We hire out warehouse trucks by the week. Customers now ask for a self-driving low-lift pallet truck, and ours must survive drivers and sites that we don't control.

1. Carry 2,000 kg, centred 600 mm ahead of the fork heel, with the pallet's underside at least 50 mm off the floor.
2. Take 1,200 × 1,000 mm block pallets from the 1,000 mm side. Their openings are 100 mm high above 22 mm bottom boards. There is 700 mm between the outer blocks, and the centre block is 150 mm wide. Nothing may stick out beyond the far end of the pallet.
3. Be no wider than the pallet, at most 1,800 mm long, and pass a 2,100 mm door. Turn within a radius of 1,600 mm.
4. Weigh at most 500 kg, for our vans' tail lifts.
5. Travel at up to 1.6 m/s. Climb 5 % ramps of up to 10 m with full load. Keep its grip on old concrete that is 4 mm out of level under the truck.
6. Work six hours on a charge and recharge in three, by itself at a station or from a plug lead.
7. Work among people to ISO 3691-4. A person on foot must also be able to drive it.
8. A knock from a rack post must not reach the battery. A dead truck must be pushable, and it must lift by crane or jack.
9. One fitter with hand tools must reach battery, fuses and drives without disconnecting the operator's controls. Lift and wheel bearings must need no greasing on hire.
10. Work indoors, dry, at 5 to 40 °C.
11. We need 300 a year. The maker is a steel fabricator with a machine shop. It can't injection-mould pieces over half a metre, and final assembly is by fitters with a hoist.

The designer's answer:

The mass limit settles the principle. A counterbalanced truck carries the pallet ahead of its wheels. With 2,000 kg at 600 mm, a 500 kg truck would need its own centre of mass 2,000 × 600 / 500 = 2,400 mm behind the front axle, and I have 1,800 mm in all. So the load must stand on rollers inside the forks.

I put the drive wheel 190 mm behind the nose and the fork heel at 455 mm. The load rollers stand at 1,385 mm with the forks down and 1,333 mm with them up. Raised, the rollers take 2,000 × 865 / 1,143 = 1,514 kg, or 7.4 kN a fork. The other 486 kg presses on the drive end.

The pallet sets the forks. They are 160 mm wide on 460 mm centres, 620 mm overall, which leaves 40 mm to each outer block and 75 mm to the centre one. They are 1,130 mm long, so the tips stay inside the pallet. Their top is 80 mm high when lowered, but their underside is at 20 mm and would drag on the 22 mm bottom boards. So the truck drives in and out with the forks raised by 10 mm, a third of a second of pumping. With the rollers on a bottom board their top is then at 112 mm there, under a deck at 122 mm. A lift of 120 mm then leaves the boards 78 mm off the floor.

**Lifting level from inside a 60 mm fork**

Each fork has a 140 mm roller arm that swings down as the heel rises. Something must turn it. A pull rod needs a horn below the arm's pivot, but the pivot is only 29 mm high, and a 30 mm horn would touch the floor. So the horn points up and the rod pushes.

Lowered, with the fork frame's own weight, the roller load is about 7.5 kN a fork, and the rod carries 7.5 × 140 / 30 = 35 kN. The rod is 28 mm bar, 858 mm between pins, and buckles at about 85 kN. At 22 mm it would buckle at 32 kN.

The heel could slide on vertical rails, but the rods would then need a drive of their own. I hang it on two upper links and two cranks, all 223 mm between pins. The cranks turn 31° through the lift, and levers on the same shafts push the rods. A tube ties the shafts together, so that an off-centre load doesn't twist the forks. The price is that the heel swings 8 mm away from the body at half lift. A springy acetal strip closes that gap above, and fixed bars guard the sides.

Each lift shaft turns with a 25 mm pin between two 20 mm cheeks, with the rod between them. On the outer cheek alone the rod would hang 44.5 mm off it: 35 kN × 44.5 mm on that pin is about 1,000 MPa. The rod's eye presses its bush with 35,000 / (18 × 25) = 78 MPa. For long life I load ordinary steel-backed PTFE bushes with 45 MPa at most, so the highly loaded bushes are filament-wound, good for 140 MPa. All of them run dry.

Two 80 mm rollers in a tandem share each fork's load, at nearly 4 kN apiece. The arms are investment castings in 42CrMo4, quenched and tempered, with machined bores. Each combines hub, horn and two cheeks in a 106 mm width.

One 45 mm cylinder stands between body and heel. It rises with the forks, so its force is their weight plus the load: 19.6 + 1.3 = 20.9 kN, or 13 MPa. It gives 25.4 kN at 16 MPa. At 30 mm/s that is 630 W of lift from a 1.2 kW bought power pack.

**One wheel that drives and steers**

Two driven wheels, steered by their speed difference, would need two motors, gearboxes and brakes. If they were fixed side by side, a hollow would unload one and the truck would slew. I use a single 230 mm wheel that turns ±90°, with a sprung caster on each side. The casters drop 5 mm and rise 12 mm, so the drive wheel keeps most of its load. Two anti-tip rollers hang 3 mm above the floor and float up 16 mm before they bear.

On a 5 % ramp, 2,420 kg needs 1,190 N for the slope and about 360 N for rolling, or 178 Nm at the wheel. The 2.5 kW motor and 22:1 gearbox give 160 Nm continuously and 400 Nm at peak. At 3,000 rpm the wheel runs at 1.64 m/s. The 16 Nm brake holds 352 Nm through the gears, against 137 Nm on the ramp.

For steering on the spot I take 8 kN on the tyre, friction of 0.6 and a scrub radius of 30 mm: 144 Nm. A 1.27 Nm servo through 200:1 gives 215 Nm after losses, at 90°/s. The whole drive unit hangs on a crossed roller ring.

**A plate frame with covers that slide off**

Two 20 mm webs, a drive plate and a base plate are the core of the welded frame, all laser-cut S355. Welding moves plates, so link bores are reamed, and the seats of ring and steering reducer milled, after it. The 15 mm top plate is screwed on and dowelled: it carries mast and tiller, and must come off to let the drive in.

The shell is 866 mm wide, too large for the maker's moulds, so shell and deck are vacuum formed in ABS. The shell's sides have 1° of draft. The band between them is laser cut and bent hot. Among the covers, only those of tiller, head, screen and plinth are injection moulded.

The battery is lithium iron phosphate, 51.2 V and 60 Ah, 29 kg. Lead-acid for six hours at 470 W, with about 25 usable Wh per kg, would weigh 2,820 / 25 = 113 kg and need about eight hours to charge, where I have three. It stands on the left behind a 3 mm steel guard. Pump, drives and computer are on the right.

The motor's leads hang in loops that follow the steering. The fork cables cross to the heel in a clamped loop beside the cylinder, and the tiller's harness runs down its hollow swivel. Grommets line the holes that leads use in hangers, mast and fork ribs.

The fitters build the frame first, then casters, drive, fork frame, hydraulics and electrics, then top plate, mast, deck and tiller. Band and shell go on last. For service the shell (six screws) and the band (four) slide off forward, with deck and tiller still connected.

**Against the brief**

- Payload: cylinder and rods have the force; the welded forks need an overload test. Pallet clearance is met at 78 mm, against 50 mm.
- Pallets: the forks fit when raised by 10 mm. Entry is to be tested from an estimated 100 kg of load up, and missed for lighter and empty ones.
- Size: met, at 910 mm wide (limit 1,000), 1,585 mm long (1,800) and 1,870 mm high (2,100).
- Turning: met within 1,600 mm, with 1,400 mm forks down and 1,350 mm forks up.
- Mass: met, at 420 kg of the 500 kg allowed.
- Speed: met empty and body first; laden it is to be tested. Forks first I limit it to 0.3 m/s, because the forks hide the floor from the low scanners.
- Ramp: met on peak torque; motor heating over repeated climbs is to be tested.
- Floor: met; 4 mm is within the casters' travel and changes their springs' force by only 4 / 30 = 13 %.
- Shift: to be tested with a new battery, and missed with an aged one. At an average of 470 W, six hours take 2,820 of the battery's 3,070 Wh, which leaves only 8 %. Aged to 80 %, the battery lasts only 5.2 hours, so it must grow to about 70 Ah. Charging takes about two hours at 30 A: met through the socket. Docking by itself isn't shown: the station's blades, not in the model yet, must find 5 mm slots on uneven floors and need a float.
- ISO 3691-4: missed so far, and the rest is to be tested. The small low scanners have field outputs, but I can't yet show a safety rating for them. Laser scanners rated PL d must replace them; these are larger, so their room at the front corners has to be worked out. Walking control is met by the tiller.
- Battery knocks: not shown. The guard stands only 2 mm off the battery's front corner, so its dent has to be worked out and that gap widened before the test.
- Pushing: met without a load, at 62 N of rolling plus the gears' drag, with the wheel straight and the brake's lever latched, but shell and band must come off to reach it. Missed under a load, which bars the covers' rear screws, and if the truck dies in a turn: the brake needs a release outside the covers and the steering a hand drive, and how a tool reaches that drive has to be worked out.
- Lifting: met, by two M12 threads for hoist rings of 500 kg each at the rear of the top plate, or a toe jack under a rear corner. It hangs about 9° nose down.
- Access: met for battery, main fuse and drives; four more screws free the battery's guard. The busbar's branch fuses lie behind contactor and tray, so reaching them is to be tested.
- Greasing: met with dry bushes and sealed bearings; their life is to be tested.
- Temperature: there is no fan, only vents and metal walls, so the heat at 40 °C is to be worked out and tested. At 5 °C the battery still charges.
- Volume and maker: met for injection mouldings; the largest, the tiller's head, is about 416 mm wide. 300 a year isn't shown: the shop's hours per truck have to be worked out.

Empty pallets are the main weakness. Over bottom boards the rollers push a light pallet away; I estimate that it must carry about 100 kg before the forks go in. A question to the buyer: can your customers set a floor stop behind lighter pallets, or may the truck leave those alone?

**Open points**

The model that follows doesn't have these yet:

- Rated scanners: they hold up its release.
- Hand drive for the steering, and a brake release outside the covers: they hold up release too.
- Larger battery, wider gap to its guard, charging station.

design.py (build123d, millimetres) builds the pieces and their assembly, and ends with product, the parts list, where each made piece names the folder of its shop programs. Its other words: bodies: what moves as one, the first standing still; joins: how the copies of a body hold; joints: a tree, each at 0 in the pose drawn; stops: copies that meet at the end of a range; loops: pins that close a linkage; couples: gears, screws, belts and cables; followers: pushed along until they touch; rolls: how it runs on the floor; springs: their two ends; cables: drawn only; order: each copy with the way it comes from, and how far; show: about six seconds of the product at work; along: threaded on before the wire is fixed; bends: pressed aside as the other moves; carries: the load of its use; yearly: how many are made in a year; spec: the ratings, loads, sizes and flows of such a product; drives: what moves each axis; tools: tool points with their payload; unit: two parts of one bought reducer or screw. Part 1 of 6:

FILE: design.py
"""Autonomous pallet mover for 2000 kg. x to the right, y from the bumper's nose to the fork tips, z up from the floor."""
from functools import cache
from math import acos, asin, atan2, cos, degrees, hypot, pi, radians, sin, tan

from build123d import *


# ---- Envelope and covers
LENGTH, WIDTH, HEIGHT = 1585, 910, 1870
HALF, NOSE, REAR = 433, 22, 440  # the shell: half width, front at its foot, rear edge
CREASE, FACET, LEAN, CORNER_R = 208, 33, 4.3, 30  # half the front face at its foot, angle of the corner facets, lean of the front
DRAFT = 1  # of the shell's sides
BUMPER_Z, SHELL_Z, STEP_Z, BAND_Z, STEP, LIP = 83, 113, 145, 572, 4, 20
SHELL_T, BAND_T, DECK_T = 3, 3, 3
RIM_Y, RIM_Z, RIM_SLOPE = 65.5, 692, 4.8  # the seam between band and deck
DECK_Y, DECK_Z, DECK_SLOPE, DECK_HALF = 85, 709, 9.2, 391  # the deck's top face
HATCH_Z, HATCH_H, HATCH_TOP, HATCH_FOOT, HATCH_R = 453, 115, 140, 131, 18
SLOTS, SLOT_SIZE = [(x, z) for x in (-37, 37) for z in (-18, 19)], (38, 5)
LAMP_Z, LAMP_ROWS, LAMP_ROW, LAMP_CELL, LAMP_COLUMNS, LAMP_BAR, LAMP_SLANT = 613, 4, 13.5, 37, 4, 3, 7
BUTTON_Y, STOP_X, KEY_X, BUTTON_D = 368, 305, 240, 22.5  # IEC 60947-5-1 panel holes
DECK_SCREWS = [(-190, BUTTON_Y), (190, BUTTON_Y), (0, 115)]
PLINTH_Y, PLINTH_H, PLINTH_SCREWS = 150, 38, [(x, v) for x in (-80, 80) for v in (45, 195)]
SOCKET_Y, SOCKET_Z, FLAP, FLAP_HOLE = 345, 252, (60, 75, 6), 40  # the flap over the charging socket
SKIN, SEAM = 2.5, 0.4  # the wall of the mouldings; the gap at a cover's edge
ROOT_R, SHUT_OFF = 1.3, 3.2  # a moulding's inside corners, half its wall; the lean of its edges where cavity and core shut on each other

# ---- Mast, screen and head
POST_X, POST_Y, POST_W, POST_D, POST_WALL, POST_TOP = 93, 408, 40, 60, 2, 1784
SCREEN_W, SCREEN_H, SCREEN_D, SCREEN_Z, SCREEN_R = 250, 165, 26, 1526, 12
SCREEN_LEAD, LEAD_HOLE, POST_LEAD_Z, SCREEN_PLATE_T, CAMERA_SCREWS = -30, 22, 725, 5, [(x, 10) for x in (-40, 40)]
CAMERA_TILT, CAMERA_BEND, CAMERA_ALONG, CAMERA_BRACKET_T = 40, 22, 22, 3  # it sees the floor from the middle of the forks to 8 m off
PICTURE = 217, 136  # the lit area of a 10.1 inch panel
SCREEN_SCREWS = [(x, z) for x in (-55, 55) for z in (-40, 40)]
HEAD_Y, HEAD_Z, HEAD_SLOPE, HEAD_TOP, HEAD_SIDE, HEAD_KEEL, HEAD_DEPTH = 160, 1822, 7.3, 54, 30, 38, 72
NOSE_Y, CAP_Y, CAP_Z, CAP_HALF = 128, 374, 1772, 116.5  # the part of the head that caps the posts
BOOM_T, LIDAR_Y, EYE_Y, EYE_Z = 6, 197, 378, 1866
HEAD_SCREWS, HEAD_POST = [(x, y) for x in (-22, 22) for y in (255, 315)], (8, 1.5, 30)  # tubes under the roof's bosses: across, wall, length
LIDAR_SCREWS = [(x, LIDAR_Y + y) for x in (-18, 18) for y in (-24, 24)]
SPOT_Y, SPOT_Z, SPOT_TILT = 114, 1838, 60  # the blue lamp's pivot
SPOT_SCREWS, MARKER_Y, MARKER_SCREWS, MARKER = [(x, 25) for x in (-18, 18)], 358, (-41, 41), (100, 22)
ROOF_PANEL, SPOT_LEAD = (56, 46, 69), 54  # the sunk panel behind the blue lamp: width, length, middle

# ---- Tiller
SWIVEL_Y, HINGE_Y, HINGE_Z, TILT = 265, 277, 878, 80
SWIVEL = 35  # at every tilt the grips stay a hand's thickness off the mast; by wire this steers the wheel through its whole range
COLUMN_W, COLUMN_Z, COLUMN_TOP, COLUMN_CAP = 65, 768, 830, 6
ARM_W, ARM_D, ARM_WALL, ARM_Z = 65, 40, 3, 916
ARM_COVER, ARM_COVER_Z, SIGHT_HOLE = (55, 130, 1.5), 932, 20
GRIP_Z, GRIP_LEAN = 1072, 15  # where the tiller's head starts, and how far it leans forward
SPINE_T, SPINE_Z, THROTTLE_SCREWS = 5, 18, [(x, 163) for x in (-10, 10)]  # the steel plate inside the head
CASE_HALF, CASE_TOP, THROTTLE_Z, THROTTLE, WING_T, PAD_Z, PAD_TRAVEL, PAD_TOP, HORN_BUTTON_Z = 44, 258, 197, 25, 22, 231, 3, 273, 159
CASE_SEAMS, CASE_FRONT = ((178, 74), (208, 30)), 41  # height and length of the lines across the head's front
LIFT_KEYS, KEY_D, CASE_BACK = [(x, 185) for x in (26, -26)], 16, 33  # raise and lower, under the thumbs
GAS_X, GAS_LOW, GAS_HIGH = -6, (250, 868), (272, 1048)
ARM_NOTCH = 10  # half round, in the lower edge of the arm's front
TILT_STOP_R, TILT_STOP_AT, TILT_SWITCH_R, TILT_SWITCH_AT = 28, 15, 26, -80
LUG_T, CHEEK_T, HINGE_WEB, HINGE_FLANGE, HINGE_PLAY = 10, 8, (294, 4, 84), 1, 0.25  # the cheeks run on the flanges of the hinge's bushes
TILT_GAP, TILT_POCKET = 0.75, 3  # a tilt switch lies 0.5 to 1 from its cheek, and is sure to 1.6; over a pocket it is sure to let go
LUG_X = ARM_W / 2 - CHEEK_T - HINGE_PLAY - HINGE_FLANGE - LUG_T
HOUSING_TOP, HOUSING_LOW, HOUSING_R, STOP_RIM, FINGER, FINGER_T, FINGER_L, COLLAR_R = 748, 678, 35, 16, 16, 10, 18, 22
DETENT_Z, DETENT_GAP, DETENT_D, DETENT_L, BALL_R, DIMPLE_D = HOUSING_TOP + STOP_RIM / 2, 0.4, 10, 19, 3, 4.5  # frees at 2 Nm, or 5 N on the lowered grips

# ---- Body frame
BASE_Z, BASE_T, RAIL_T = 83, 25, 3
BASE_TOP = BASE_Z + BASE_T
WEB_X, WEB_T, WEB_Y, WEB_END = 167, 20, 76, 360
WEB_OUT, WEB_MID = WEB_X + WEB_T, WEB_X + WEB_T / 2
TOP_Z, TOP_T, FOOT_T, BULKHEAD_T, WALL_T = 677, 15, 12, 2, 10
TOP_FACE, BACK = TOP_Z + TOP_T, REAR - BULKHEAD_T
SHELF_Y, SHELF_Z, SHELF_T, BAR, UPRIGHT_X, SHELF_POST = 124, 282, 8, 20, 320, (385, 265)
SHELF_TOP = SHELF_Z + SHELF_T
TOP_SCREWS_Y = (125, 230, 335)
FOOT_SCREWS = [(x, y) for x in (-130, 130) for y in (358, 422)]
FRAME_DOWEL, TOP_DOWEL_Y, FOOT_DOWELS = (6, 20), 280, [(x, 390) for x in (-130, 130)]  # the mast and its sensors go back where they were
TOP_DOWELS, DOWEL_SLOT = [(x, TOP_DOWEL_Y) for x in (WEB_MID, -WEB_MID)], 9  # the second dowel of a pair stands in a slot that points at the first
SLING_X, SLING_Z, SLING_BAR, SLING_TOP, SLING_THREAD = 167, 711, 30, 727, 12  # for two swivel hoist rings; the truck hangs 9 degrees nose down, with its mast clear of the slings
HAND_HOLE = 200, 80, 20, (0, 585)  # in the front wall, to the brake's release
BULKHEAD_SCREWS_Z, BLOCK, FRONT_BLOCK_BACK, PAD_T = (150, 400, 650), (21, 18, 20), 190, 6
VENT, VENT_X, VENT_Z, VENT_PITCH, VENT_ROWS = (56, 5), (250, 372), 600, 14, 8  # in the bulkhead
SHELL_BLOCK_Z, BAND_BLOCK_Z = (190, 520), (615, 695)  # for service the shell and then the band slide off forward, under the deck
BLOCK_Z = SHELL_BLOCK_Z + BAND_BLOCK_Z
WINDOWS, LANE_WINDOW, LINER_T = ((130, 80, 20, (255, 415)), (100, 42, 14, (220, 626))), (40, 56, 8, (108, 382)), 2  # the cables' ways through the webs
ARMOUR_X, ARMOUR_T, ARMOUR_INSET, ARMOUR_POST = 420, 3, 8, (20, 16)  # the battery's guard
ARMOUR_TOPS, ARMOUR_SCREWS_Z, ARMOUR_SCREW_X, ARMOUR_NOTCH = (500, 596, 545), (370, 470), 178, (430, 30)  # heights of its side, corner and front, under what slides off with the covers
SOCKET_X, SOCKET_PLATE_T, SOCKET_D, SOCKET_L = 412, 4, 24, 22  # the charging socket stays on the frame
SKIRT_Z, SKIRT_T, GUARD_T = 47, 4, 2
SKIRT_LINE = [(160, 82), (341, 160), (376, 212), (384, 275)]  # behind the scanners' lines of sight, which cross under the bumper's nose
CASTER_X, CASTER_Y, CASTER_R, CASTER_TRAIL, CASTER_TRACK, CASTER_TOP = 299, 225, 35, 25, 26, 113
CASTER_SCREWS, CASTER_POSTS = [(x, y) for x in (-25, 25) for y in (-35, 35)], (-84, 84)
CARRIER_T, CASTER_DROP, CASTER_RISE, CAP_T = 10, 5, 12, 5
GUIDE_D, GUIDE_L, GUIDE_BORE, CARRIER_BUSH = 30, 115, 23, 20  # at a 10 mm step the guides slide up to a friction of 0.36
SPRING_D, SPRING_WIRE, SPRING_FITTED, SPRING_FREE = 40, 4.5, GUIDE_L + CASTER_RISE - CARRIER_T, 147
TIP_X, TIP_Y, TIP_Z, TIP_R, TIP_W, TIP_LUG_T = 346, 325, 33, 30, 28, 5  # anti-tip rollers, close behind the casters
TIP_AXLE, TIP_FLOAT = 15, 16  # they float in slots, so that neither a step nor a ramp's crest lifts the drive wheel
SCANNER_X, SCANNER_Y, SCANNER_SCREWS, SCANNER_TURN, SCANNER_FLANGE = 402, 185, (-31, 31), 29, 6

# ---- Drive and steering
DRIVE_Y, WHEEL_R, WHEEL_W, RIM_R, TYRE_PRESS = 190, 115, 72, 95, 0.25  # the hub is so much larger than the press-on tyre's bore
MODULE, GEAR_TEETH, PINION_TEETH, BACKLASH, PINION_ANGLE = 3, 90, 18, 0.2, 40
GEAR_Z, GEAR_W, PLATE_Z, PLATE_T, MOTOR_Z = 275, 18, 323, 20, 358
RING_ID, RING_OD, RING_H, RING_INNER_PCD, RING_OUTER_PCD, RING_SINK = 115, 240, 28, 139, 217, 8.6  # crossed roller ring RU178
RING_SEAT, RING_SEAT_D, PLATE_HOLE, REDUCER_SEAT = 3, RING_OD + 0.15, 182, 60
PLATE_TOP, RING_TOP, RING_Z = PLATE_Z + PLATE_T, PLATE_Z + RING_SEAT, PLATE_Z + RING_SEAT - RING_H
STEER_STOP, STOP_SCREW, STOP_WAY_R, ADAPTER_R = 95, 10, 99, 87  # a screw's head runs in a notch of the drive plate
FLAG_NUT, RELEASE_AT, RELEASE_R = 5.2, -45, 100  # the nut that locks the zero flag; where the brake's release lever points, and how far
FIXTURE_HOLES = [(-140, 120), (140, 120), (-140, 310)]
RING_ANGLES = [q + a for q in (0, 90, 180, 270) for a in (15, 75)]
GEARBOX_ANGLES, GEAR_ANGLES = [q + a for q in (0, 90, 180, 270) for a in (30, 60)], (90, 270)
GEAR_DOWEL, GEAR_DOWEL_AT, GEAR_DOWEL_Z, GEAR_DOWEL_SLIP = (8, 70), (RING_INNER_PCD / 2, 0), GEAR_Z - 10, 8.2  # adapter, gear and gearbox go together one way only
MOTOR_PCD, MOTOR_SPIGOT, MOTOR_L, BRAKE_L, NECK_D = 145, 110, 190, 42, 90  # servo flange 130
HUB_PCD, HUB_BOLTS, HUB_WEB = 75, 5, (-4, 10)
LAY_X, HELICAL, BEVEL, PLANETARY, STEER = 65, 10 / 3, 6.6, 40, 90
GEAR_WALL_Y, COVER_Z, COVER_T, COVER_POST, COVER_SCREW_X = 334, 266, 2, (150, 90), 100  # the box round the steering gears
REDUCER_L, REDUCER_SCREWS, SERVO_PCD, PINION_W = 97, [(x, y) for x in (-34, 34) for y in (-34, 34)], 70, 24

# ---- Forks and lift linkage
HEEL, HEEL_T, HEEL_TOP, FORK_X, FORK_W, FORK_TOP, FORK_H, LIFT = 455, 12, 580, 230, 160, 80, 60, 120
HEEL_Y, HEEL_HALF, HEEL_FOOT = HEEL - HEEL_T, FORK_X + FORK_W / 2, 36
# At half lift the heel stands 8 further off the bulkhead. A springy cover closes that gap above, and a fixed bar on each side
HEEL_COVER_T, HEEL_COVER_BEND, HEEL_COVER_TOP, HEEL_COVER_FREE, REBATE, REBATE_T = 1.5, 590, 690, 8, 24, 4
HEEL_COVER_SCREWS = [(x, HEEL_TOP - REBATE / 2) for x in range(-290, 291, 116)]
HEEL_GUARD, HEEL_GUARD_Z = (16, 12), (90, 750)
FORK_T, FORK_BEND, FLANGE_END, RIB_X, RIB_T, RIB_END = 5, 8, 1495, 54.5, 12, 1526
SHAFT, SHAFT_D, SHAFT_START = (405, 104), 52, 146  # each fork's lift shaft lies between two cheeks
TIE_D, TIE_WALL, TIE_ALONG = 50, 6, 60  # the tube that ties the two shafts' cranks, ahead of the inner cheeks
CRANK_PIVOT = (DRIVE_Y, SHAFT[1] + LIFT / 2)
LEVER_R, LEVER_AT, CRANK_T, LEVER_X, LINK_T, PLAY = 51, -28, 12, 13, 8, 0.5
LEVER_EYE_R, LEVER_SCREW_AT, LEVER_SCALLOP_R = 19, -30, 16  # the set screw stands on the side of the eye that the rod doesn't press
SIDE_GAP, ARM_GAP = 2, 1.5  # a side, where a weldment straddles another or a casting; shims are chosen at assembly to leave PLAY
HEEL_CHEEK_T, DOUBLER_T, DOUBLER_Z, DOUBLER_TOP, TONGUE_END = 20, 25, 142, 445, 640
CHEEK_X, HEEL_WAY = FORK_X + RIB_X - HEEL_CHEEK_T, 288  # the cheeks lie against the outer ribs; half the opening that they rise in
INNER_CHEEK_X, INNER_CHEEK_R, INNER_CHEEK_TOP = SHAFT_START - SIDE_GAP - HEEL_CHEEK_T, 28, 280
PIVOT, ARM_L, HORN_R, HORN_AT = (1245, 29), 140, 30, 11  # the roller arm
ROLLER_R, ROLLER_W, CORE_R, TANDEM, TANDEM_T = 40, 60, 32, 104, 10
FORK_WINDOW = 76, 2 * TANDEM - 8
ENTRY, ENTRY_R, SKID = (1507, 33), 20, 170  # SKID: the ramp that lifts the fork over a pallet's bottom board on the way out
ROD_D, ROD_START, ROD_THREAD, EYE_L, EYE_T = 28, 46, 34, 50, 25
RAM_Y, RAM_FOOT, RAM_HEAD, RAM_LUG_T, RAM_LUG_X, FOOT_LUG_X = 395, 260, 500, 15, 16, 33  # the reamer reaches the foot under the shelves, and the head through the link lugs
RAIL_Z, PALLET_EYE, TIP_EYE_Z, HEEL_HOLE = 535, (0, 55), 59, (-73, 45)
CONDUIT, CONDUIT_Z, CONDUIT_Y = 8, 50, (465, 1395)

# ---- Electrics. A unit: middle on its wall, width, height, depth, and how many sockets it has on top (1), below (-1) or in front (0)
TRAY_X, TRAY_T, TRAY_Y, TRAY_SCREWS_Z = UPRIGHT_X + BAR / 2, 5, (160, BACK - BAR / 2), (315, 480, 630)
TRACTION_DRIVE, STEERING_DRIVE = (345, 395, 130, 190, 56, 10, 1), (222, 370, 90, 140, 40, 6, 1)
SAFETY_UNIT, COMPUTER = (229, 628, 114, 100, 52, 18, -1), (353, 625, 130, 110, 55, 8, -1)
CONVERTER_24, CONVERTER_12, NETWORK = (120, 372, 66, 110, 35, 8, 0), (120, 495, 66, 110, 35, 4, 0), (120, 618, 66, 110, 28, 5, 0)
IO_AT, IO_SIZE, IO_HOLES, IO_STANDOFF, BOARD_T = (228, 435), (90, 130), [(x, y) for x in (-40, 40) for y in (-50, 60)], 12, 1.6
IO_PLUGS = dict(zip("LIFT SAFETY COMPUTER TILLER POWER_KEY SUPPLY SOUNDER LEFT_AMBER LEFT_LAMP RIGHT_LAMP FORKS_DOWN FORKS_UP ZERO PALLET SPOT RIGHT_AMBER".split(),
                    [(x, y) for x in (-38, 38) for y in range(-37, 48, 21)] + [(x, -59) for x in (-21, -7, 7, 21)] + [(x, 59) for x in (-7, 7)]))
LAMP_BOARD, LAMP_PLUG, LAMP_HOLES = (150, 72), (0, -31), [(x, y) for x in (-55, 55) for y in (-31.5, 31.5)]
BATTERY_AT, BATTERY, BATTERY_SCREWS, CLAMP_T, CLAMP_Z = (-307, 281), (200, 236, 310), [(x, -130) for x in (30, 80)], 3, 620
PUMP_AT, PUMP_SCREWS = (262, 341), [(-40, -58), (40, -58), (45, 50)]
TAP_AT, CONTACTOR_AT, BUSBAR_AT, SHELF_UNIT_SCREWS = (245, 158), (245, 202), (250, 251), (-42, 42)
FUSE_AT = 125, 560  # on the left web, beside the battery's plug
HARNESS_SCREWS, FRONT_LANE, TOP_LANE = (-31, 31), (105, 382), (150, 175)  # the clamps that keep the cables off the drive unit: behind the front wall, and on the top plate
CONTACT_SCREWS, SOUNDER_AT, SOUNDER_SCREWS, SWITCH_SCREWS = (-72, 72), (120, 462), (-32, 32), (-8, 8)
SWITCH_ALONG, SWITCH_GAP, ZERO_SWITCH = 120, 2.5, (-110, DRIVE_Y)  # the zero switch stands 2 from its flag, and 3 from the stop screw
LOOP_AT, LOOP_LEADS, LOOP_SCREWS, LOOP_POST_Y, LOOP_POST_T = (-75, 410), (-25, 15, 25), (-34, 34), 358, 6  # the clamps of the forks' cable loop
FOOT_CLAMP_Z = 110  # a third, at the heel's foot, keeps the cables off the drive plate, the cylinder and the cranks' tie
LOOP_RISE = 15 + LIFT / 2  # its straight legs: at full lift the body's leg has taken up the heel's, and the bend keeps its radius
HANGER_Y, HANGER_T, MOTOR_EYES, SMALL_EYE = 274, 3, [(x, 640) for x in (62, 80, 98)], (44, 655)  # the fixed ends of the drive unit's loops
PHASE_RISE = 80, 110, 110  # the straight legs of the motor's phases: all through the steering their loops pass slack over brake and encoder

PITCH = {3: 0.5, 4: 0.7, 5: 0.8, 6: 1, 8: 1.25, 10: 1.5, 12: 1.75, 18: 1.5}
CLEAR = {3: 3.4, 4: 4.5, 5: 5.5, 6: 6.6, 8: 9, 10: 11, 12: 13.5}
CAP_HEAD = {3: 5.5, 4: 7, 5: 8.5, 6: 10, 8: 13, 10: 16}
SET_SCREW, SET_LENGTH, GROOVE_W, GROOVE_DEPTH, PIN_PLAY = 5, 8, 5.4, 1, 0.04
SEAT_D, SEAT_DEPTH = 5.5, 1.5  # the drilled seat of a set screw, in the pins that bear too much for a groove
DOWEL_PRESS, DOWEL_SLIP, LEAD_IN = 0.02, 0.03, 0.5  # a dowel's hole is reamed so much under or over size; the chamfer at a bush's seat
X, Y, Z = Vector(1, 0, 0), Vector(0, 1, 0), Vector(0, 0, 1)
SIDES = (1, -1)
ON_FLOOR = (Align.CENTER, Align.CENTER, Align.MIN)


# ================================================================ Drawing aids
def slope(angle):
    return tan(radians(angle))


def polar(r, angle, about=(0, 0)):
    return about[0] + r * cos(radians(angle)), about[1] + r * sin(radians(angle))


def circle_of(pcd, angles, about=(0, 0)):
    return [polar(pcd / 2, a, about) for a in angles]


def at(point, along=Z, across=None):
    """The place whose z axis starts at point and runs along."""
    return Plane(origin=point, z_dir=along, x_dir=across).location


def side(x):
    """The place of a plate that is drawn in (y, z) and starts at x."""
    return Plane.YZ.offset(x).location


def pair(x, thickness, middle=0):
    """The places of two such plates, each x away from middle."""
    return [side(middle + x), side(middle - x - thickness)]


def mirrored(*corners):
    """A whole outline from its right half."""
    return [*corners, *[(-c[0], *c[1:]) for c in corners[::-1] if c[0]]]


def polygon(corners):
    """A face through corners (x, y) or (x, y, radius)."""
    face = Face(Wire.make_polygon([c[:2] for c in corners]))
    for x, y, r in (c for c in corners if len(c) == 3):
        face = face.fillet_2d(r, [face.vertices().sort_by_distance((x, y, 0))[0]])
    return face if face.normal_at().Z > 0 else -face


def outline(*corners, mode=Mode.ADD):
    add(polygon(corners), mode=mode)


def oblong(w, h, r, middle=(0, 0)):
    return [(middle[0] + u * w / 2, middle[1] + v * h / 2, r) for u, v in ((-1, -1), (1, -1), (1, 1), (-1, 1))]


def tapered(first, z0, second, z1, mode=Mode.ADD):
    """A drafted body between two outlines."""
    add(Solid.make_loft([(Pos(0, 0, z) * polygon(corners)).outer_wire() for corners, z in ((first, z0), (second, z1))], ruled=True), mode=mode)


def stalk(d, length, point, along, mode=Mode.ADD, draft=0.8):
    """A moulded boss or pocket, which narrows along its length."""
    add(Solid.make_cone(d / 2, d / 2 - length * slope(draft), length, Plane(origin=point, z_dir=along)), mode=mode)


def round_roots(builder, pick=lambda middle: True, select=Select.NEW):
    """Rounds the edges that the last feature left, or those of the whole body, whose middles are picked."""
    fillet([edge for edge in builder.edges(select) if pick(edge @ 0.5)], ROOT_R)


def lever(a, b):
    """Two eyes (x, y, radius) and the web between their tangents."""
    way, spread = degrees(atan2(b[1] - a[1], b[0] - a[0])), degrees(acos((a[2] - b[2]) / hypot(b[0] - a[0], b[1] - a[1])))
    a1, a2, a3, b1, b2, b3 = (Vector(polar(e[2], way + turn, e)) for e, turns in ((a, (spread, 180, -spread)), (b, (-spread, 0, spread))) for turn in turns)
    add(Face(Wire([Edge.make_three_point_arc(a1, a2, a3), Edge.make_line(a3, b1), Edge.make_three_point_arc(b1, b2, b3), Edge.make_line(b3, a1)])))


def holes(d, spots):
    with Locations(*spots):
        Circle(d / 2, mode=Mode.SUBTRACT)


def block(x0, x1, y0, y1, z0, z1, mode=Mode.ADD):
    with Locations((x0, y0, z0)):
        Box(x1 - x0, y1 - y0, z1 - z0, align=Align.MIN, mode=mode)


def peg(d, length, point=(0, 0, 0), along=Z, mode=Mode.ADD):
    add(Solid.make_cylinder(d / 2, length, Plane(origin=point, z_dir=along)), mode=mode)


def bore(d, depth, point=(0, 0, 0), along=Z):
    peg(d, depth, point, along, Mode.SUBTRACT)


def blind(d, depth, point, along):
    """A drilled hole with the drill's point."""
    bore(d, depth, point, along)
    add(Solid.make_cone(d / 2, 0, d / 2 / slope(59), Plane(origin=Vector(point) + along * depth, z_dir=along)), mode=Mode.SUBTRACT)


def tapped(size, depth, point, along):
    """A blind thread; its core hole runs three pitches deeper."""
    blind(round(size - PITCH[size], 1), depth + 3 * PITCH[size], point, along)
    bore(size, depth, point, along)


def set_screw_hole(centre, along):
    """A thread from a pin's bore to the outside."""
    bore(SET_SCREW, 36, centre, along)


def turned(*corners, mode=Mode.ADD):
    """A half section (radius, z), revolved about z."""
    add(Solid.revolve(Plane.XZ * polygon(corners), 360, Axis.Z), mode=mode)


def bush_seat(d, length, spot=(0, 0), start=0):
    """A reamed hole along z with a lead-in at each end."""
    r, c = d / 2, LEAD_IN
    section = polygon([(0, 0), (r + c, 0), (r, c), (r, length - c), (r + c, length), (0, length)])
    add(Pos(*spot, start) * Solid.revolve(Plane.XZ * section, 360, Axis.Z), mode=Mode.SUBTRACT)


def strip(line, thickness, radius):
    """The section of a bent strip: line is its outside, it turns left, and radius is the inside of its bends."""
    ways = [(Vector(b) - Vector(a)).normalized() for a, b in zip(line, line[1:])]
    lefts = [Vector(-w.Y, w.X) for w in ways]
    shifts = [lefts[0], *((p + q) / (1 + p.dot(q)) for p, q in zip(lefts, lefts[1:])), lefts[-1]]
    inner = [tuple(Vector(p) + s * thickness)[:2] for p, s in zip(line, shifts)]
    return polygon([line[0], *((*p, radius + thickness) for p in line[1:-1]), line[-1], inner[-1], *((*p, radius) for p in inner[-2:0:-1]), inner[0]])


# ================================================================ Covers
def front_y(z, inset=0):
    return NOSE + (z - SHELL_Z) * slope(LEAN) + inset / cos(radians(LEAN))


def side_x(y, inset=0):
    return HALF - inset - (REAR - y) * slope(DRAFT)


def facet_x(y, inset=0):
    return CREASE + (y - NOSE - inset / cos(radians(FACET))) / slope(FACET)


def corner_y(inset=0):
    """Where the corner facet meets the side."""
    return (side_x(0, inset) - facet_x(0, inset)) / (1 / slope(FACET) - slope(DRAFT))


def plan(z, inset, rear=REAR):
    """The right half of the body's outline at height z."""
    front, corner = front_y(z, inset), corner_y(inset)
    return [(facet_x(front, inset), front, CORNER_R - inset), (side_x(corner, inset), corner, CORNER_R - inset), (side_x(rear, inset), rear)]


def deck_z(y):
    return DECK_Z + (y - DECK_Y) * slope(DECK_SLOPE)


def on_deck(x, y, depth=0):
    return at((x, y, deck_z(y)), Vector(0, -slope(DECK_SLOPE), 1), X) * Pos(0, 0, -depth)


RIM = Pos(0, RIM_Y, RIM_Z) * Rot(RIM_SLOPE, 0, 0)
FRONT = at((0, front_y(HATCH_Z), HATCH_Z), Vector(0, -1, slope(LEAN)), X)
BEND_CENTRE = side_x(corner_y(CORNER_R), CORNER_R), corner_y(CORNER_R)  # of the round between facet and side
LAMP_MIDDLE = LAMP_Z + (LAMP_ROWS * LAMP_ROW - LAMP_BAR) / 2


def on_facet(s, back, z, depth=0):
    """A place on a corner facet, back from where it rounds into the side; its z points outward."""
    x, y = polar(-back, FACET, polar(CORNER_R - depth, FACET - 90, BEND_CENTRE))
    return at((s * x, y, z), Vector(s * sin(radians(FACET)), -cos(radians(FACET))), Vector(cos(radians(FACET)), s * sin(radians(FACET))))


def on_side(s, y, z, depth=0):
    return at((s * side_x(y, depth), y, z), Vector(s, -slope(DRAFT)), Vector(slope(DRAFT), s))


def shell_body(wall, past=0):
    """The shell's outside (wall 0) or the room inside it: the step at its foot and the faceted wall."""
    rise = wall * 0.15
    rows = [(SHELL_Z + SEAM - past, -STEP), (STEP_Z - 9 - rise, -STEP), (STEP_Z + 4 - rise, 0), (BAND_Z - SEAM + past, 0)]  # the step is a ramp
    with BuildPart() as body:
        loft([Pos(0, 0, z) * polygon(mirrored(*plan(z, inset + wall, REAR + past))) for z, inset in rows], ruled=True)
    return body.part


def hatch_outline(grow=0):
    return mirrored((HATCH_FOOT + grow, -HATCH_H / 2 - grow, HATCH_R + grow), (HATCH_TOP + grow, HATCH_H / 2 + grow, HATCH_R + grow))


def make_shell(openings=True):
    with BuildPart() as shell:
        add(shell_body(0))
        add(shell_body(SHELL_T, 10), mode=Mode.SUBTRACT)
        if openings:
            extrude(FRONT * polygon(hatch_outline(1)), 10, both=True, mode=Mode.SUBTRACT)
            with Locations(on_side(-1, SOCKET_Y, SOCKET_Z)):
                Cylinder(FLAP_HOLE / 2, 20, mode=Mode.SUBTRACT)
    return shell.part


def make_hatch():
    with BuildPart() as hatch:
        with BuildSketch():
            outline(*hatch_outline())
            with Locations(*SLOTS):
                SlotOverall(*SLOT_SIZE, mode=Mode.SUBTRACT)
        extrude(amount=SHELL_T)
    return hatch.part


def make_hatch_frame():
    """Laps the seam between hatch and shell from inside"""
    with BuildPart() as frame:
        with BuildSketch():
            outline(*hatch_outline(15))
            outline(*hatch_outline(-14), mode=Mode.SUBTRACT)
        extrude(amount=SHELL_T)
    return frame.part


def make_cover_block():
    """Glued into the shell; x is its screw. One face follows the draft of the sides"""
    length, depth, high = BLOCK
    with BuildPart() as piece:
        with BuildSketch():
            outline((0, -depth / 2), (length, -depth / 2), (length, depth / 2 - length * slope(DRAFT)), (0, depth / 2))
        extrude(amount=high)
        blind(6, 14, (0, 0, high / 2), X)
    return piece.part


@cache
def band_body(inset, past=0):
    """The faceted prism that the band is bent round."""
    front, corner = front_y(0, inset), corner_y(inset)
    with BuildPart() as body:
        with BuildSketch(Plane.XY.offset(BAND_Z - 30)):
            outline(*mirrored((facet_x(front, inset), front), (side_x(corner, inset), corner), (side_x(REAR + past, inset), REAR + past)))
        extrude(amount=220)
        split(bisect_by=Plane(FRONT).offset(-inset), keep=Keep.BOTTOM)
        fillet([e for e in body.edges() if abs(e.tangent_at().Z) > 0.9 and e.center().Y < REAR - 5], CORNER_R - inset)
    return body.part


def lamp_cells(s, shrink, deep):
    """The lamp's windows in one corner: four columns on the facet, which slant more toward the middle, and one round the bend."""
    cells, wide = [], LAMP_COLUMNS * LAMP_CELL
    for row in range(LAMP_ROWS):
        low, high = LAMP_Z + row * LAMP_ROW + shrink, LAMP_Z + (row + 1) * LAMP_ROW - LAMP_BAR - shrink
        for column in range(LAMP_COLUMNS):
            near, far = column * LAMP_CELL + LAMP_BAR + shrink, (column + 1) * LAMP_CELL - shrink
            corners = [(-s * u * (1 - LAMP_SLANT / wide * (z - LAMP_Z) / (LAMP_ROWS * LAMP_ROW)), z) for u, z in ((near, low), (far, low), (far, high), (near, high))]
            place = on_facet(s, 0, 0)
            cells.append(Solid.extrude(place * polygon(corners), Plane(place).z_dir * -deep))
        edge = degrees((shrink + 0.5) / CORNER_R)
        section = Plane.XZ * polygon([(CORNER_R - deep, low), (CORNER_R, low), (CORNER_R, high), (CORNER_R - deep, high)])
        start, turn = edge + (FACET - 90 if s > 0 else 180 + DRAFT), 90 - FACET - DRAFT - 2 * edge - 12 * bool(shrink)
        cells.append(Pos(s * BEND_CENTRE[0], BEND_CENTRE[1]) * Rot(0, 0, start) * Solid.revolve(section, turn, Axis.Z))
    return cells


def make_band():
    with BuildPart() as band:
        add(band_body(0))
        add(band_body(BAND_T, 10), mode=Mode.SUBTRACT)
        split(bisect_by=Plane.XY.offset(BAND_Z), keep=Keep.TOP)
        split(bisect_by=Plane(RIM).offset(-SEAM), keep=Keep.BOTTOM)
        with Locations(FRONT):  # the laser cuts square to the leaning front
            block(-290, 290, (RIM_Z - SEAM - HATCH_Z) / cos(radians(LEAN)), 260, -BAND_T - 1, 1, Mode.SUBTRACT)
        add([cell for s in SIDES for cell in lamp_cells(s, 0, BAND_T + 1)], mode=Mode.SUBTRACT)
    return band.part


def make_seam_strip():
    """Laps the seam between shell and band from inside"""
    with BuildPart() as lap:
        add(band_body(BAND_T, -BULKHEAD_T))
        add(band_body(2 * BAND_T, 10), mode=Mode.SUBTRACT)
        split(bisect_by=Plane.XY.offset(BAND_Z - LIP), keep=Keep.TOP)
        split(bisect_by=Plane.XY.offset(BAND_Z + LIP), keep=Keep.BOTTOM)
    return lap.part


LAMP_BACK, LAMP_DEPTH, LENS_T = 76, 16, 5.5  # the lamp board's middle, back from the bend, and its face, under the facet


@cache
def make_right_lens():
    """A translucent plate behind the band, with a pad in each window and four posts for the board."""
    wide, high = LAMP_COLUMNS * LAMP_CELL + 8, LAMP_BOARD[1] + 4
    first = polar(-wide, FACET, polar(CORNER_R - BAND_T, FACET - 90, BEND_CENTRE))
    corner, last = corner_y(BAND_T), BEND_CENTRE[1] + 8
    with BuildPart() as lens:
        section = strip([first, (side_x(corner, BAND_T), corner), (side_x(last, BAND_T), last)], LENS_T, CORNER_R - BAND_T - LENS_T)
        extrude(Pos(0, 0, LAMP_MIDDLE - high / 2) * section, high, dir=Z)
        fillet(lens.edges().filter_by(Axis.Z).sort_by(Axis.X)[:2], 2.5)
        add(lamp_cells(1, 0.6, BAND_T + 1))
        with Locations(on_facet(1, LAMP_BACK, LAMP_MIDDLE, LAMP_DEPTH)), Locations(*LAMP_HOLES):
            Cylinder(3.8, LAMP_DEPTH - BAND_T - 1, align=ON_FLOOR)
            Cylinder(1.15, 9, align=ON_FLOOR, mode=Mode.SUBTRACT)
    return lens.part


def make_left_lens():
    with BuildPart() as lens:
        add(make_right_lens().mirror(Plane.YZ))
    return lens.part


def deck_body(wall, past=0):
    """The deck's outside (wall 0) or the room inside it, drawn on its rim."""
    rear, lay = REAR + 20, RIM.inverse()
    (x0, y0, r), (x1, y1, _), (x2, y2) = plan(RIM_Z, wall * 1.6, rear)
    rim = [(x0 - 0.3 * wall, y0, r), (x1 - 0.25 * wall, y1 - 0.3 * wall, r), (x2 + 0.2 * wall, y2)]  # the chamfer is flatter in front than behind
    rim = [(x, (y - RIM_Y) / cos(radians(RIM_SLOPE)), *r) for x, y, *r in rim]
    inset, front = 24 + wall * 0.4, DECK_Y + wall * 0.4
    corner = NOSE + (DECK_HALF - wall * 0.35 - CREASE) * slope(FACET) + inset / cos(radians(FACET))
    top = [(facet_x(front, inset), front, 24 - wall), (DECK_HALF - wall * 0.35, corner, 20 - wall), (DECK_HALF - wall * 0.35, rear)]
    top = [(x, (y - DECK_Y) / cos(radians(DECK_SLOPE)), *r) for x, y, *r in top]
    face = lay * on_deck(0, DECK_Y, wall)
    crests = [(face * Pos(c[:2])).position for c in top]
    below = [(x + (x - p.X) * past / p.Z, y + (y - p.Y) * past / p.Z, *r) for (x, y, *r), p in zip(rim, crests)]  # the chamfer, run on past the rim
    with BuildPart() as body:
        loft([*[Pos(0, 0, -past) * polygon(mirrored(*below))] * bool(past), polygon(mirrored(*rim)), face * polygon(mirrored(*top))], ruled=True)
        fillet(body.faces().sort_by(Axis.Z)[-1].edges().sort_by(Axis.Y)[:-1], 8 - wall)
        split(bisect_by=Plane.XZ.offset(-(REAR - RIM_Y + 4 + past)), keep=Keep.TOP)
    return body.part


DECK_HOLES = [*((s * x, BUTTON_Y, BUTTON_D) for s in SIDES for x in (STOP_X, KEY_X)), *((x, y, CLEAR[5]) for x, y in DECK_SCREWS), *((x, PLINTH_Y + v * cos(radians(DECK_SLOPE)), CLEAR[4]) for x, v in PLINTH_SCREWS)]


def deck_openings():
    """The opening for the tiller and the notches for the posts, on the deck's top face."""
    with BuildSketch() as openings:
        with Locations((0, SWIVEL_Y - DECK_Y + 3)):
            Circle(58)
        with Locations(*[(s * POST_X, POST_Y - DECK_Y + 19) for s in SIDES]):
            RectangleRounded(POST_W + 3, POST_D + 34, 4)
    return openings.sketch


def make_deck(openings=True):
    lay = RIM.inverse()
    with BuildPart() as deck:
        add(deck_body(0))
        add(deck_body(DECK_T, 5), mode=Mode.SUBTRACT)
        if openings:
            extrude(lay * on_deck(0, DECK_Y) * deck_openings(), 8, both=True, mode=Mode.SUBTRACT)
            for x, y, d in DECK_HOLES:
                with Locations(lay * on_deck(x, y)):
                    Cylinder(d / 2, 12, mode=Mode.SUBTRACT)
    return deck.part


PLINTH = on_deck(0, PLINTH_Y)


def plinth_v(y, height):
    """How far back on the plinth the upright line through y passes at that height."""
    return (y - PLINTH_Y + height * sin(radians(DECK_SLOPE))) / cos(radians(DECK_SLOPE))


def plinth_body(wall=0):
    end, top = plinth_v(REAR, 0) - wall, PLINTH_H - wall
    with BuildPart() as body:
        tapered(mirrored((106 - wall, 1.1 * wall, 12 - wall), (118 - wall, end)), 0, mirrored((97 - wall, 16, 10 - wall), (108.5 - wall, end - 1.5)), top)
        if wall:
            fillet(body.edges().group_by(Axis.Z)[-1], ROOT_R)
        else:
            fillet(body.faces().sort_by(Axis.Z)[-1].edges().sort_by(Axis.Y)[:-1], 3)
            for s in SIDES:  # a cuff round each post
                rows = [([(s * x, v) for x, v in ((69 + d, front), (105 - lean, front), (105 - lean, end - 2 - lean), (69 + d, end - 2 - lean))], z)
                        for z, d, lean in ((top - 1, 0, 0), (top + 14, 0.4, 15 * slope(SHUT_OFF))) for front in [plinth_v(POST_Y - POST_D / 2 - 3.7, z)]]
                tapered(*rows[0], *rows[1])
            tapered(oblong(116, 84, 6, (0, 232)), top + 1, oblong(114, 82, 5, (0, 232)), top - 0.6, Mode.SUBTRACT)  # the sunk panel behind the tiller
        with Locations((0, plinth_v(SWIVEL_Y, top + 10), top - 1)):  # the collar round the tiller's column
            Cone(56 - 0.7 * wall, 48 - 0.7 * wall, 12, align=ON_FLOOR)
        fillet(body.edges().group_by(Axis.Z)[-1] if wall else body.edges(Select.NEW), ROOT_R)
    return body.part


def make_plinth():
    with BuildPart() as plinth:
        add(plinth_body())
        add(plinth_body(SKIN), mode=Mode.SUBTRACT)
        bore(88, 20, (0, plinth_v(SWIVEL_Y, PLINTH_H + 10), PLINTH_H))
        for s in SIDES:
            rows = [([(s * x, v) for x, v in ((inner, front), (130, front), (130, 310), (inner, 310))], z)
                    for z, inner in ((-1, 71.4), (60, 72.4)) for front in [plinth_v(POST_Y - POST_D / 2 - 0.7, z)]]
            tapered(*rows[0], *rows[1], Mode.SUBTRACT)
        for x, v in PLINTH_SCREWS:
            stalk(9.4, PLINTH_H - 1, (x, v, PLINTH_H - 1), -Z)
            round_roots(plinth)
            bore(3.4, PLINTH_H - SKIN, (x, v, 0))
    return plinth.part


# ================================================================ Sensor head and screen
HEAD_WAY = Vector(0, 1, slope(HEAD_SLOPE))
ROOF = Pos(0, HEAD_Y, HEAD_Z) * Rot(HEAD_SLOPE, 0, 0)
BOOM_TOP = POST_TOP + BOOM_T
HEAD_SEAM = Plane(Pos(0, 0, -HEAD_SIDE - 3) * ROOF)
MARKER_DOWN = 16


def head_prism(half, y0, y1):
    """A section (x, height over the roof), run along the head's slope."""
    section = Pos(Vector(0, HEAD_Y, HEAD_Z) + HEAD_WAY * (y0 - HEAD_Y)) * (Plane.XZ * polygon(mirrored(*half)))
    return Solid.extrude(section, HEAD_WAY * (y1 - y0))


def nose_side(inset, end=HEAD_Y):
    return [(32.5 + 0.625 * (y - NOSE_Y) - 0.55 * inset, y + inset) for y in (NOSE_Y, end)]


def head_plan(inset, cap=True):
    """Of the top behind its nose, or of the belly with its nose."""
    side = HEAD_TOP + HEAD_SIDE + 0.6 - inset
    if cap:
        return mirrored((side, HEAD_Y + inset), (side, CAP_Y + inset), (CAP_HALF - inset, CAP_Y + inset), (CAP_HALF - inset, REAR + 2 - inset))
    return mirrored(*nose_side(inset), (side, HEAD_Y + inset), (side, CAP_Y - inset))


def on_shoulder(s):
    """The middle of an amber lamp on the head's slanted side."""
    point = Vector(s * (HEAD_TOP + MARKER_DOWN), HEAD_Y, HEAD_Z - MARKER_DOWN) + HEAD_WAY * (MARKER_Y - HEAD_Y)
    return at(point, Vector(s, -slope(HEAD_SLOPE), 1), HEAD_WAY)


def head_top_body(wall=0):
    roof = head_prism([(HEAD_TOP + 110 - 0.42 * wall, -110 - wall), (HEAD_TOP - 0.42 * wall, -wall, 7 - wall)], NOSE_Y - 5, REAR + 10)
    brow = Plane(origin=(0, HEAD_Y + 1.5, HEAD_Z), z_dir=(0, -21, 33)).offset(-wall)
    with BuildPart() as nose:
        tapered(mirrored(*nose_side(wall, HEAD_Y + 4)), CAP_Z - wall, mirrored(*nose_side(wall + 1.4, HEAD_Y + 4)), CAP_Z + 100)
        split(bisect_by=brow, keep=Keep.BOTTOM)
        if wall:
            round_roots(nose, lambda p: p.Z > CAP_Z and p.Y < HEAD_Y, Select.ALL)
        add(roof, mode=Mode.INTERSECT)
    with BuildPart() as body:
        add(roof)
        tapered(head_plan(wall), CAP_Z - wall, head_plan(wall + 1.4), CAP_Z + 100, Mode.INTERSECT)
        split(bisect_by=brow, keep=Keep.BOTTOM)
        with Locations((0, EYE_Y, EYE_Z - 24)):  # the mound of the camera that looks up
            Cone(45 - 1.3 * wall, 26 - 0.5 * wall, 24 - wall, align=ON_FLOOR)
        fillet(body.edges(Select.NEW), ROOT_R + wall)
        if wall:  # the rear wall, the caps of the posts, the sides, the shoulders and the mound's top
            round_roots(body, lambda p: p.Z > CAP_Z and (p.Y > REAR - 5 or abs(p.X) > 80 and p.Y > LIDAR_Y or p.Y < HEAD_Y + 5 or p.Z > EYE_Z - wall - 0.1), Select.ALL)
        else:
            wide, long, middle = ROOF_PANEL
            extrude(ROOF * Pos(0, 0, -0.6) * polygon(oblong(wide, long, 3, (0, middle))), 1, dir=Z, taper=-12, mode=Mode.SUBTRACT)
        add(nose.part)
    return body.part


def head_top_windows():
    """The belly's place and the camera's window; the mould parts along their edges."""
    ahead, seam, lean = NOSE_Y - 40, HEAD_SIDE + 3, slope(SHUT_OFF)
    window = Plane.XZ.offset(-ahead) * polygon(mirrored((26.5 + 25.5 * lean, CAP_Z), (26.5, CAP_Z + 25.5)))
    return [head_prism([(86 + 90 * lean, -seam - 90), (86, -seam)], ahead, CAP_Y + 3.8), Solid.extrude(window, Y * (NOSE_Y + 4.5 - ahead))]


def make_head_top(drilled=True):
    with BuildPart() as top:
        add(head_top_body())
        add(head_top_body(SKIN), mode=Mode.SUBTRACT)
        for window in head_top_windows():
            add(window, mode=Mode.SUBTRACT)
        bore(30.4, 10, (0, EYE_Y, EYE_Z + 1), -Z)
        for x, y in HEAD_SCREWS:
            roof = HEAD_Z + (y - HEAD_Y) * slope(HEAD_SLOPE)
            seat = BOOM_TOP + HEAD_POST[2]
            stalk(8.8, roof - 1 - seat, (x, y, roof - 1), -Z)
            round_roots(top, lambda p: p.Z < roof - 2)
            stalk(3.6, roof - 2.8 - seat, (x, y, seat), Z, Mode.SUBTRACT, 0.55)
        if drilled:
            with Locations(ROOF), Locations(*SPOT_SCREWS):
                Cylinder(CLEAR[4] / 2, 8, mode=Mode.SUBTRACT)
            with Locations(ROOF * Pos(0, SPOT_LEAD), *map(on_shoulder, SIDES)):  # the lamps' leads
                Cylinder(5, 8, mode=Mode.SUBTRACT)
            with Locations(*[on_shoulder(s) * Pos(u, 0) for s in SIDES for u in MARKER_SCREWS]):
                Cylinder(1.6, 8, mode=Mode.SUBTRACT)
    return top.part


def keel_z(y):
    return HEAD_Z - HEAD_DEPTH + (y - HEAD_Y) * slope(HEAD_SLOPE)


def head_belly_body(wall=0):
    with BuildPart() as body:
        add(head_prism([(HEAD_KEEL - 0.4 * wall, wall - HEAD_DEPTH, 5 - wall), (HEAD_TOP + HEAD_SIDE + 40 - 1.5 * wall, -2)], HEAD_Y + 0.5 + wall, CAP_Y))
        split(bisect_by=Plane(origin=(0, HEAD_Y + 0.5 + wall, 1790), z_dir=(0, 50, 1)), keep=Keep.TOP)
        add(head_prism([(33 - 0.4 * wall, wall - 43), (62 - 1.4 * wall, -22)], NOSE_Y - 5, HEAD_Y + 12))  # the chin
        tapered(head_plan(wall + 1.4, False), CAP_Z - 30, head_plan(wall + 0.2, False), CAP_Z + 55, Mode.INTERSECT)
        split(bisect_by=HEAD_SEAM.offset(wall), keep=Keep.BOTTOM)
        if wall:  # the rear wall, the sides, the shoulders and the chin
            round_roots(body, lambda p: HEAD_SEAM.to_local_coords(p).Z < wall - 0.1 and (p.Y > CAP_Y - 5 or abs(p.X) > 60 or p.Y < NOSE_Y + 18), Select.ALL)
        else:
            lean = 2 * 34 * slope(SHUT_OFF)
            tapered(oblong(67 + lean, 74.6 + lean, 2, (0, LIDAR_Y - 4)), 1745, oblong(67, 74.6, 2, (0, LIDAR_Y - 4)), 1779, Mode.SUBTRACT)
            for x, y in HEAD_SCREWS:
                stalk(9.4, POST_TOP - 3 - keel_z(y) + 2, (x, y, keel_z(y) - 2), Z, Mode.SUBTRACT)
    return body.part


def head_belly_windows():
    """The openings for the camera and the boom; the mould parts along their edges."""
    window = lambda half, z, y: Plane.XZ.offset(-y) * polygon(mirrored((half, z), (half + 50 * slope(SHUT_OFF), z + 50)))
    return [Solid.extrude(window(26.5, 1778, NOSE_Y + 4.5), Y * -40), Solid.extrude(window(35.5, POST_TOP - 0.3, CAP_Y - 4.6), Y * 40)]


def make_head_belly():
    with BuildPart() as belly:
        add(head_belly_body())
        add(head_belly_body(SKIN), mode=Mode.SUBTRACT)
        for window in head_belly_windows():
            add(window, mode=Mode.SUBTRACT)
        for x, y in HEAD_SCREWS:
            stalk(14.4, POST_TOP - keel_z(y) - 1.2, (x, y, keel_z(y) + 1.2), Z)
            round_roots(belly, lambda p: p.Z < keel_z(p.Y) + SKIN + 0.1 and hypot(p.X - x, p.Y - y) > 6)
            stalk(9.4, POST_TOP - 3 - keel_z(y) + 2, (x, y, keel_z(y) - 2), Z, Mode.SUBTRACT)
            bore(CLEAR[4], 4, (x, y, POST_TOP), -Z)
    return belly.part


SCREEN = at((0, POST_Y - POST_D / 2, SCREEN_Z), -Y, X)
PANEL_Z = 16

def screen_body():
    with BuildPart() as body:
        tapered(oblong(SCREEN_W - 1, SCREEN_H - 1, SCREEN_R - 0.5), 0, oblong(SCREEN_W, SCREEN_H, SCREEN_R), SCREEN_D)
        fillet(body.edges().group_by(Axis.Z)[0], 4)
        tapered(oblong(SCREEN_W + 3.6, 19, 2, (0, -58)), 8, oblong(SCREEN_W + 4.4, 20, 2, (0, -58)), SCREEN_D)  # the two side keys
    return body.part


def make_screen_housing():
    """Takes a 10.1 inch panel with its cover."""
    w = 2 * SKIN
    with BuildPart() as housing:
        add(screen_body())
        tapered(oblong(SCREEN_W - w - 0.9, SCREEN_H - w - 0.9, SCREEN_R - 3), SKIN, oblong(SCREEN_W - w, SCREEN_H - w, SCREEN_R - SKIN), SCREEN_D, Mode.SUBTRACT)
        round_roots(housing, lambda p: abs(p.Z - SKIN) < 0.01, Select.ALL)
        for x, y in SCREEN_SCREWS:
            stalk(9, PANEL_Z - 1, (x, y, 1), Z)
            round_roots(housing)
            bore(3.4, PANEL_Z, (x, y, 0))
        for x in (0, -POST_X):
            bore(LEAD_HOLE, SKIN, (x, SCREEN_LEAD, 0))
    return housing.part


# ================================================================ Tiller head
GRIP = Pos(0, SWIVEL_Y, GRIP_Z) * Rot(GRIP_LEAN, 0, 0)
HORN_ROWS = [((38, 22), (38, 174), 25), ((60, 23), (58, 148), 23.5), ((86, 25), (82, 130), 22), ((122, 30), (113, 112), 20.5), ((160, 42), (140, 97), 19),
             ((186, 70), (154, 96), 18), ((202, 104), (166, 115), 17.5), ((208, 140), (171, 134), 17), ((193, 175), (163, 152), 17),
             ((152, 196), (141, 164), 16.5), ((112, 206), (106, 174), 16), ((77, 212), (76, 182), 15)]  # outer edge, inner edge, half thickness
CASE_FACES = {-1: [(-26, -20), (-30, 30), (-30, 146), (-CASE_FRONT, 172), (-CASE_FRONT, 240), (-20, 280)], 1: [(28, -20), (CASE_BACK, 30), (CASE_BACK, 240), (20, 280)]}  # (y, z) of front and back
CASE_SCREWS = {-1: [(s * x, z) for x, z in ((23, 219), (133, 68)) for s in SIDES], 1: [(s * x, z) for x, z in ((20, 70), (20, 130), (104, 191)) for s in SIDES]}  # by the side of their heads
SCREW_SEAT, PILOT_DEPTH = 7, {20: 27, 23: 30, 104: 13, 133: 16}


@cache
def horn(way, wall):
    """One half of the right spoke and grip, on the front (way -1) or the back (1) of the seam."""
    count, sections = len(HORN_ROWS) - 1, []
    outer, inner = (Edge.make_spline([(row[e][0], row[2], row[e][1]) for row in HORN_ROWS], parameters=[k / count for k in range(count + 1)]) for e in (0, 1))
    for step in range(2 * count + 1):
        t = step / (2 * count)
        a, b = (Vector(edge.geom_adaptor().Value(t)) for edge in (outer, inner))
        half, full, end = a.Y, max(0, 1 - 2.2 * t) ** 2, max(0, 4 * t - 3) ** 2  # the spoke is fuller than the grip
        middle = Vector((a.X + b.X) / 2 + wall * (end - full), -way * bool(wall), (a.Z + b.Z) / 2)
        across = (a - b) / 2 - (a - b).normalized() * wall * (1 + 0.25 * full)
        up = Vector(0.05 * end, way, 0) * (half - wall + bool(wall))
        points = [middle + across * u + up * v for u, v in mirrored((1, 0), (0.97, 0.8 + 0.25 * full), (0.5 + 0.45 * full, 1.2 - 0.125 * full))]
        sections.append(Wire([Edge.make_bezier(*points), Edge.make_line(points[-1], points[0])]))
    return Solid.make_loft(sections)


@cache
def tiller_body(way, wall=0):
    top = CASE_TOP - wall
    with BuildPart() as body:
        rows = [Plane.XZ.offset(-y) * polygon(mirrored((CASE_HALF - wall - d, wall - 1 + d, 10 - wall), (CASE_HALF - wall - d - 1, top - d, 9 - wall)))
                for y, d in ((-way * 0.8 * wall, 0), (way * 45, 1))]
        loft(rows, ruled=True)
        face = [(y - way * wall * 1.04, z) for y, z in CASE_FACES[way]]
        extrude(Plane.YZ * polygon([(-way * 5, -20), face[0], *((*p, 20) for p in face[1:-1]), face[-1], (-way * 5, 280)]), 50, both=True, mode=Mode.INTERSECT)
        fillet([e for e in body.edges() if min(v.Y * way for v in e.vertices()) > 10 and abs(e.center().Z - 130) + 3.2 * abs(e.center().X) > 110], 5 - wall)
        add([horn(way, wall), horn(way, wall).mirror(Plane.YZ)])
        if wall:  # the closed ends of the grips
            round_roots(body, lambda p: 70 < abs(p.X) < 85 and p.Y * way > 5, Select.ALL)
        else:  # the roots of the spokes
            round_roots(body, lambda p: p.Y * way > 5)
            add([Solid.make_cone(3.9, 4.4, 40, Plane(origin=(x, way * SCREW_SEAT, z), z_dir=Y * way)) for x, z in CASE_SCREWS[way]], mode=Mode.SUBTRACT)
            for z, long in CASE_SEAMS * (way < 0):
                groove = polygon([(-CASE_FRONT - 1, z - 1), (0.6 - CASE_FRONT, z - 0.5), (0.6 - CASE_FRONT, z + 0.5), (-CASE_FRONT - 1, z + 1)])
                extrude(Plane.YZ * groove, long / 2, both=True, mode=Mode.SUBTRACT)
    return body.part


def tiller_windows(way):
    """The openings for the arm, the pad and the throttle's shaft; the mould parts along their edges."""
    arm = polygon(mirrored((33.2 + 23.5 * slope(SHUT_OFF), -way), (33.2, way * 22.5)))
    pad = polygon(mirrored((38 + 51 * slope(SHUT_OFF), -way), (38, -50) if way < 0 else (38.5, 21)))
    shaft = Solid.revolve(polygon(mirrored((50, 0), (CASE_HALF + 2, 4.5))), 360, Axis.X)
    return [Solid.extrude(Pos(0, 0, 5) * arm, Z * -40), Solid.extrude(Pos(0, 0, PAD_Z - PAD_TRAVEL - 0.3) * pad, Z * 70), Pos(0, 0, THROTTLE_Z) * shaft]


def tiller_hollows(way):
    """The room inside one half, less its bosses, and the holes for its buttons."""
    screws = [(x, z, heads == way) for heads, spots in CASE_SCREWS.items() for x, z in spots]
    with BuildPart() as room:
        add(tiller_body(way, SKIN))
        starts = [SPINE_T / 2 if abs(x) < 22 else -2 for x, _, _ in screws]  # four of the bosses clamp the spine
        add([Solid.make_cone(*((6.4, 7.2) if head else (3.8, 4.6)), 48, Plane(origin=(x, way * y, z), z_dir=Y * way)) for (x, z, head), y in zip(screws, starts)], mode=Mode.SUBTRACT)
        round_roots(room, lambda p: p.Y * way > 5)
        add([Solid.make_cylinder(1.9 if head else 1.4, 1 + (SCREW_SEAT if head else PILOT_DEPTH[abs(x)]), Plane(origin=(x, -way, z), z_dir=Y * way)) for x, z, head in screws])
    with BuildPart() as openings:
        if way < 0:
            peg(12, 30, (0, -20, HORN_BUTTON_Z), -Y)
        else:
            for x, z in LIFT_KEYS:
                peg(KEY_D + 0.3, 20, (x, 20, z), Y)
    return room.part, openings.part


def tiller_half(way):
    with BuildPart() as half:
        add(tiller_body(way))
        for hollow in (*tiller_hollows(way), *tiller_windows(way)):
            add(hollow, mode=Mode.SUBTRACT)
    return half.part


def make_tiller_front():
    return tiller_half(-1)


def make_tiller_back():
    return tiller_half(1)


def wing_body(wall=0):
    """z is its shaft, y is up. Two paddles straddle the end of the grip."""
    with BuildPart() as body:
        rows = [(mirrored((14 - 0.6 * d, d - 26, 10 - d), (39 - d, 14 + 0.3 * d, 10 - d), (39 - d, 39 - d, 8 - d), (19 + 0.4 * d, 39 - d, 8 - d), (0, 24 - 1.3 * d, ROOT_R + d)), z)
                for z, d in ((0, wall), (WING_T - wall, wall + 0.5))]
        tapered(*rows[0], *rows[1])
        if wall:
            fillet(body.edges().group_by(Axis.Z)[-1], ROOT_R)
        for s in SIDES:
            tapered(oblong(17 - 2 * wall, 20 - 2 * wall, 7 - wall, (s * 29, 27.5)), WING_T - 2 * wall, oblong(15.6 - 2 * wall, 18.6 - 2 * wall, 6.5 - wall, (s * 29, 27.5)), 2 * WING_T - wall)
        fillet(body.edges().group_by(Axis.Z)[-1], 5 - wall)
        if not wall:
            stalk(8.4, 6, (0, 0, WING_T), -Z, Mode.SUBTRACT)
    return body.part


@cache
def make_throttle_wing():
    with BuildPart() as wing:
        add(wing_body())
        add(wing_body(SKIN), mode=Mode.SUBTRACT)
        stalk(13.6, WING_T - 1, (0, 0, WING_T - 1), -Z)
        round_roots(wing, lambda p: hypot(p.X, p.Y) > 6)
        stalk(8.4, 6, (0, 0, WING_T), -Z, Mode.SUBTRACT)
        with BuildSketch():  # the D-shaped seat on the 8 mm shaft
            Circle(4.15)
            outline((-5, 3.15), (5, 3.15), (5, 5), (-5, 5), mode=Mode.SUBTRACT)
        extrude(amount=13, taper=0.6, mode=Mode.SUBTRACT)
        bore(CLEAR[4], WING_T)
    return wing.part


def pad_body(wall=0):
    shoulder = PAD_TOP - 10 - wall
    with BuildPart() as body:
        with BuildSketch(Plane.YZ):
            outline((wall - 43, PAD_Z), (20 - wall, PAD_Z), (19 - wall, PAD_TOP - 2 - wall, 16 - wall), (wall - 40, PAD_TOP + 1 - wall, 22 - wall))
        extrude(amount=45, both=True)
        with BuildSketch(Plane.XZ):  # crowned across
            with BuildLine():
                Polyline((37 - wall, shoulder), (38 - wall, PAD_Z), (wall - 38, PAD_Z), (wall - 37, shoulder))
                ThreePointArc((wall - 37, shoulder), (0, PAD_TOP - wall), (37 - wall, shoulder))
            make_face()
        extrude(amount=60, both=True, mode=Mode.INTERSECT)
        if wall:  # the sides, and the creases of the crown
            round_roots(body, lambda p: p.Z > PAD_Z + 1 and abs(p.X) > 15, Select.ALL)
    return body.part


def make_belly_pad(reamed=True):
    """The red pad that stops and reverses the truck."""
    with BuildPart() as pad:
        add(pad_body())
        add(pad_body(SKIN), mode=Mode.SUBTRACT)
        stalk(13, 23.4, (0, 0, PAD_TOP - 2.6), -Z)
        round_roots(pad)
        stalk(7.4, 20.5, (0, 0, PAD_TOP - 26), Z, Mode.SUBTRACT)
        if reamed:  # a press fit on the plunger
            blind(7.6, 20.5, (0, 0, PAD_TOP - 26), Z)
            bore(7.92, 20, (0, 0, PAD_TOP - 26))
    return pad.part


# ================================================================ Body frame
FRONT_PADS = [on_facet(s, FRONT_BLOCK_BACK, BASE_TOP, BLOCK[1] / 2 - 1) for s in SIDES]
FRONT_BLOCKS = [place.position + Z * PAD_T for place in FRONT_PADS]
SCANNER_SPOTS = [polar(v, 90 - s * SCANNER_TURN, (s * SCANNER_X, SCANNER_Y)) for s in SIDES for v in SCANNER_SCREWS]
BLOCK_X = side_x(BACK, SHELL_T) - BLOCK[1] / 2
PINION = polar(MODULE * (GEAR_TEETH + PINION_TEETH) / 2, PINION_ANGLE, (0, DRIVE_Y))
HOUSING_SCREWS = circle_of(90, (30, 150, 210, 330))
LINK_EYE, LINK_PIVOT = (RAM_Y, RAM_HEAD), (RAM_Y - SHAFT[0] + CRANK_PIVOT[0], RAM_HEAD + LIFT / 2)  # the upper links lie parallel to the cranks
LINK_SWING = degrees(atan2(LIFT / 2, SHAFT[0] - CRANK_PIVOT[0]))
LIFT_SWITCHES = [(polar(20 + SWITCH_GAP + 10, s * (LINK_SWING + 90), polar(SWITCH_ALONG, s * LINK_SWING, LINK_PIVOT)), s * LINK_SWING) for s in (-1, 1)]  # square to the link, down and up
COVER_SCREWS = [(s * x, y) for x, y in (COVER_POST, (COVER_SCREW_X, GEAR_WALL_Y + WALL_T / 2)) for s in SIDES]


def shifted(spots, by):
    return [(x + by[0], y + by[1]) for x, y in spots]
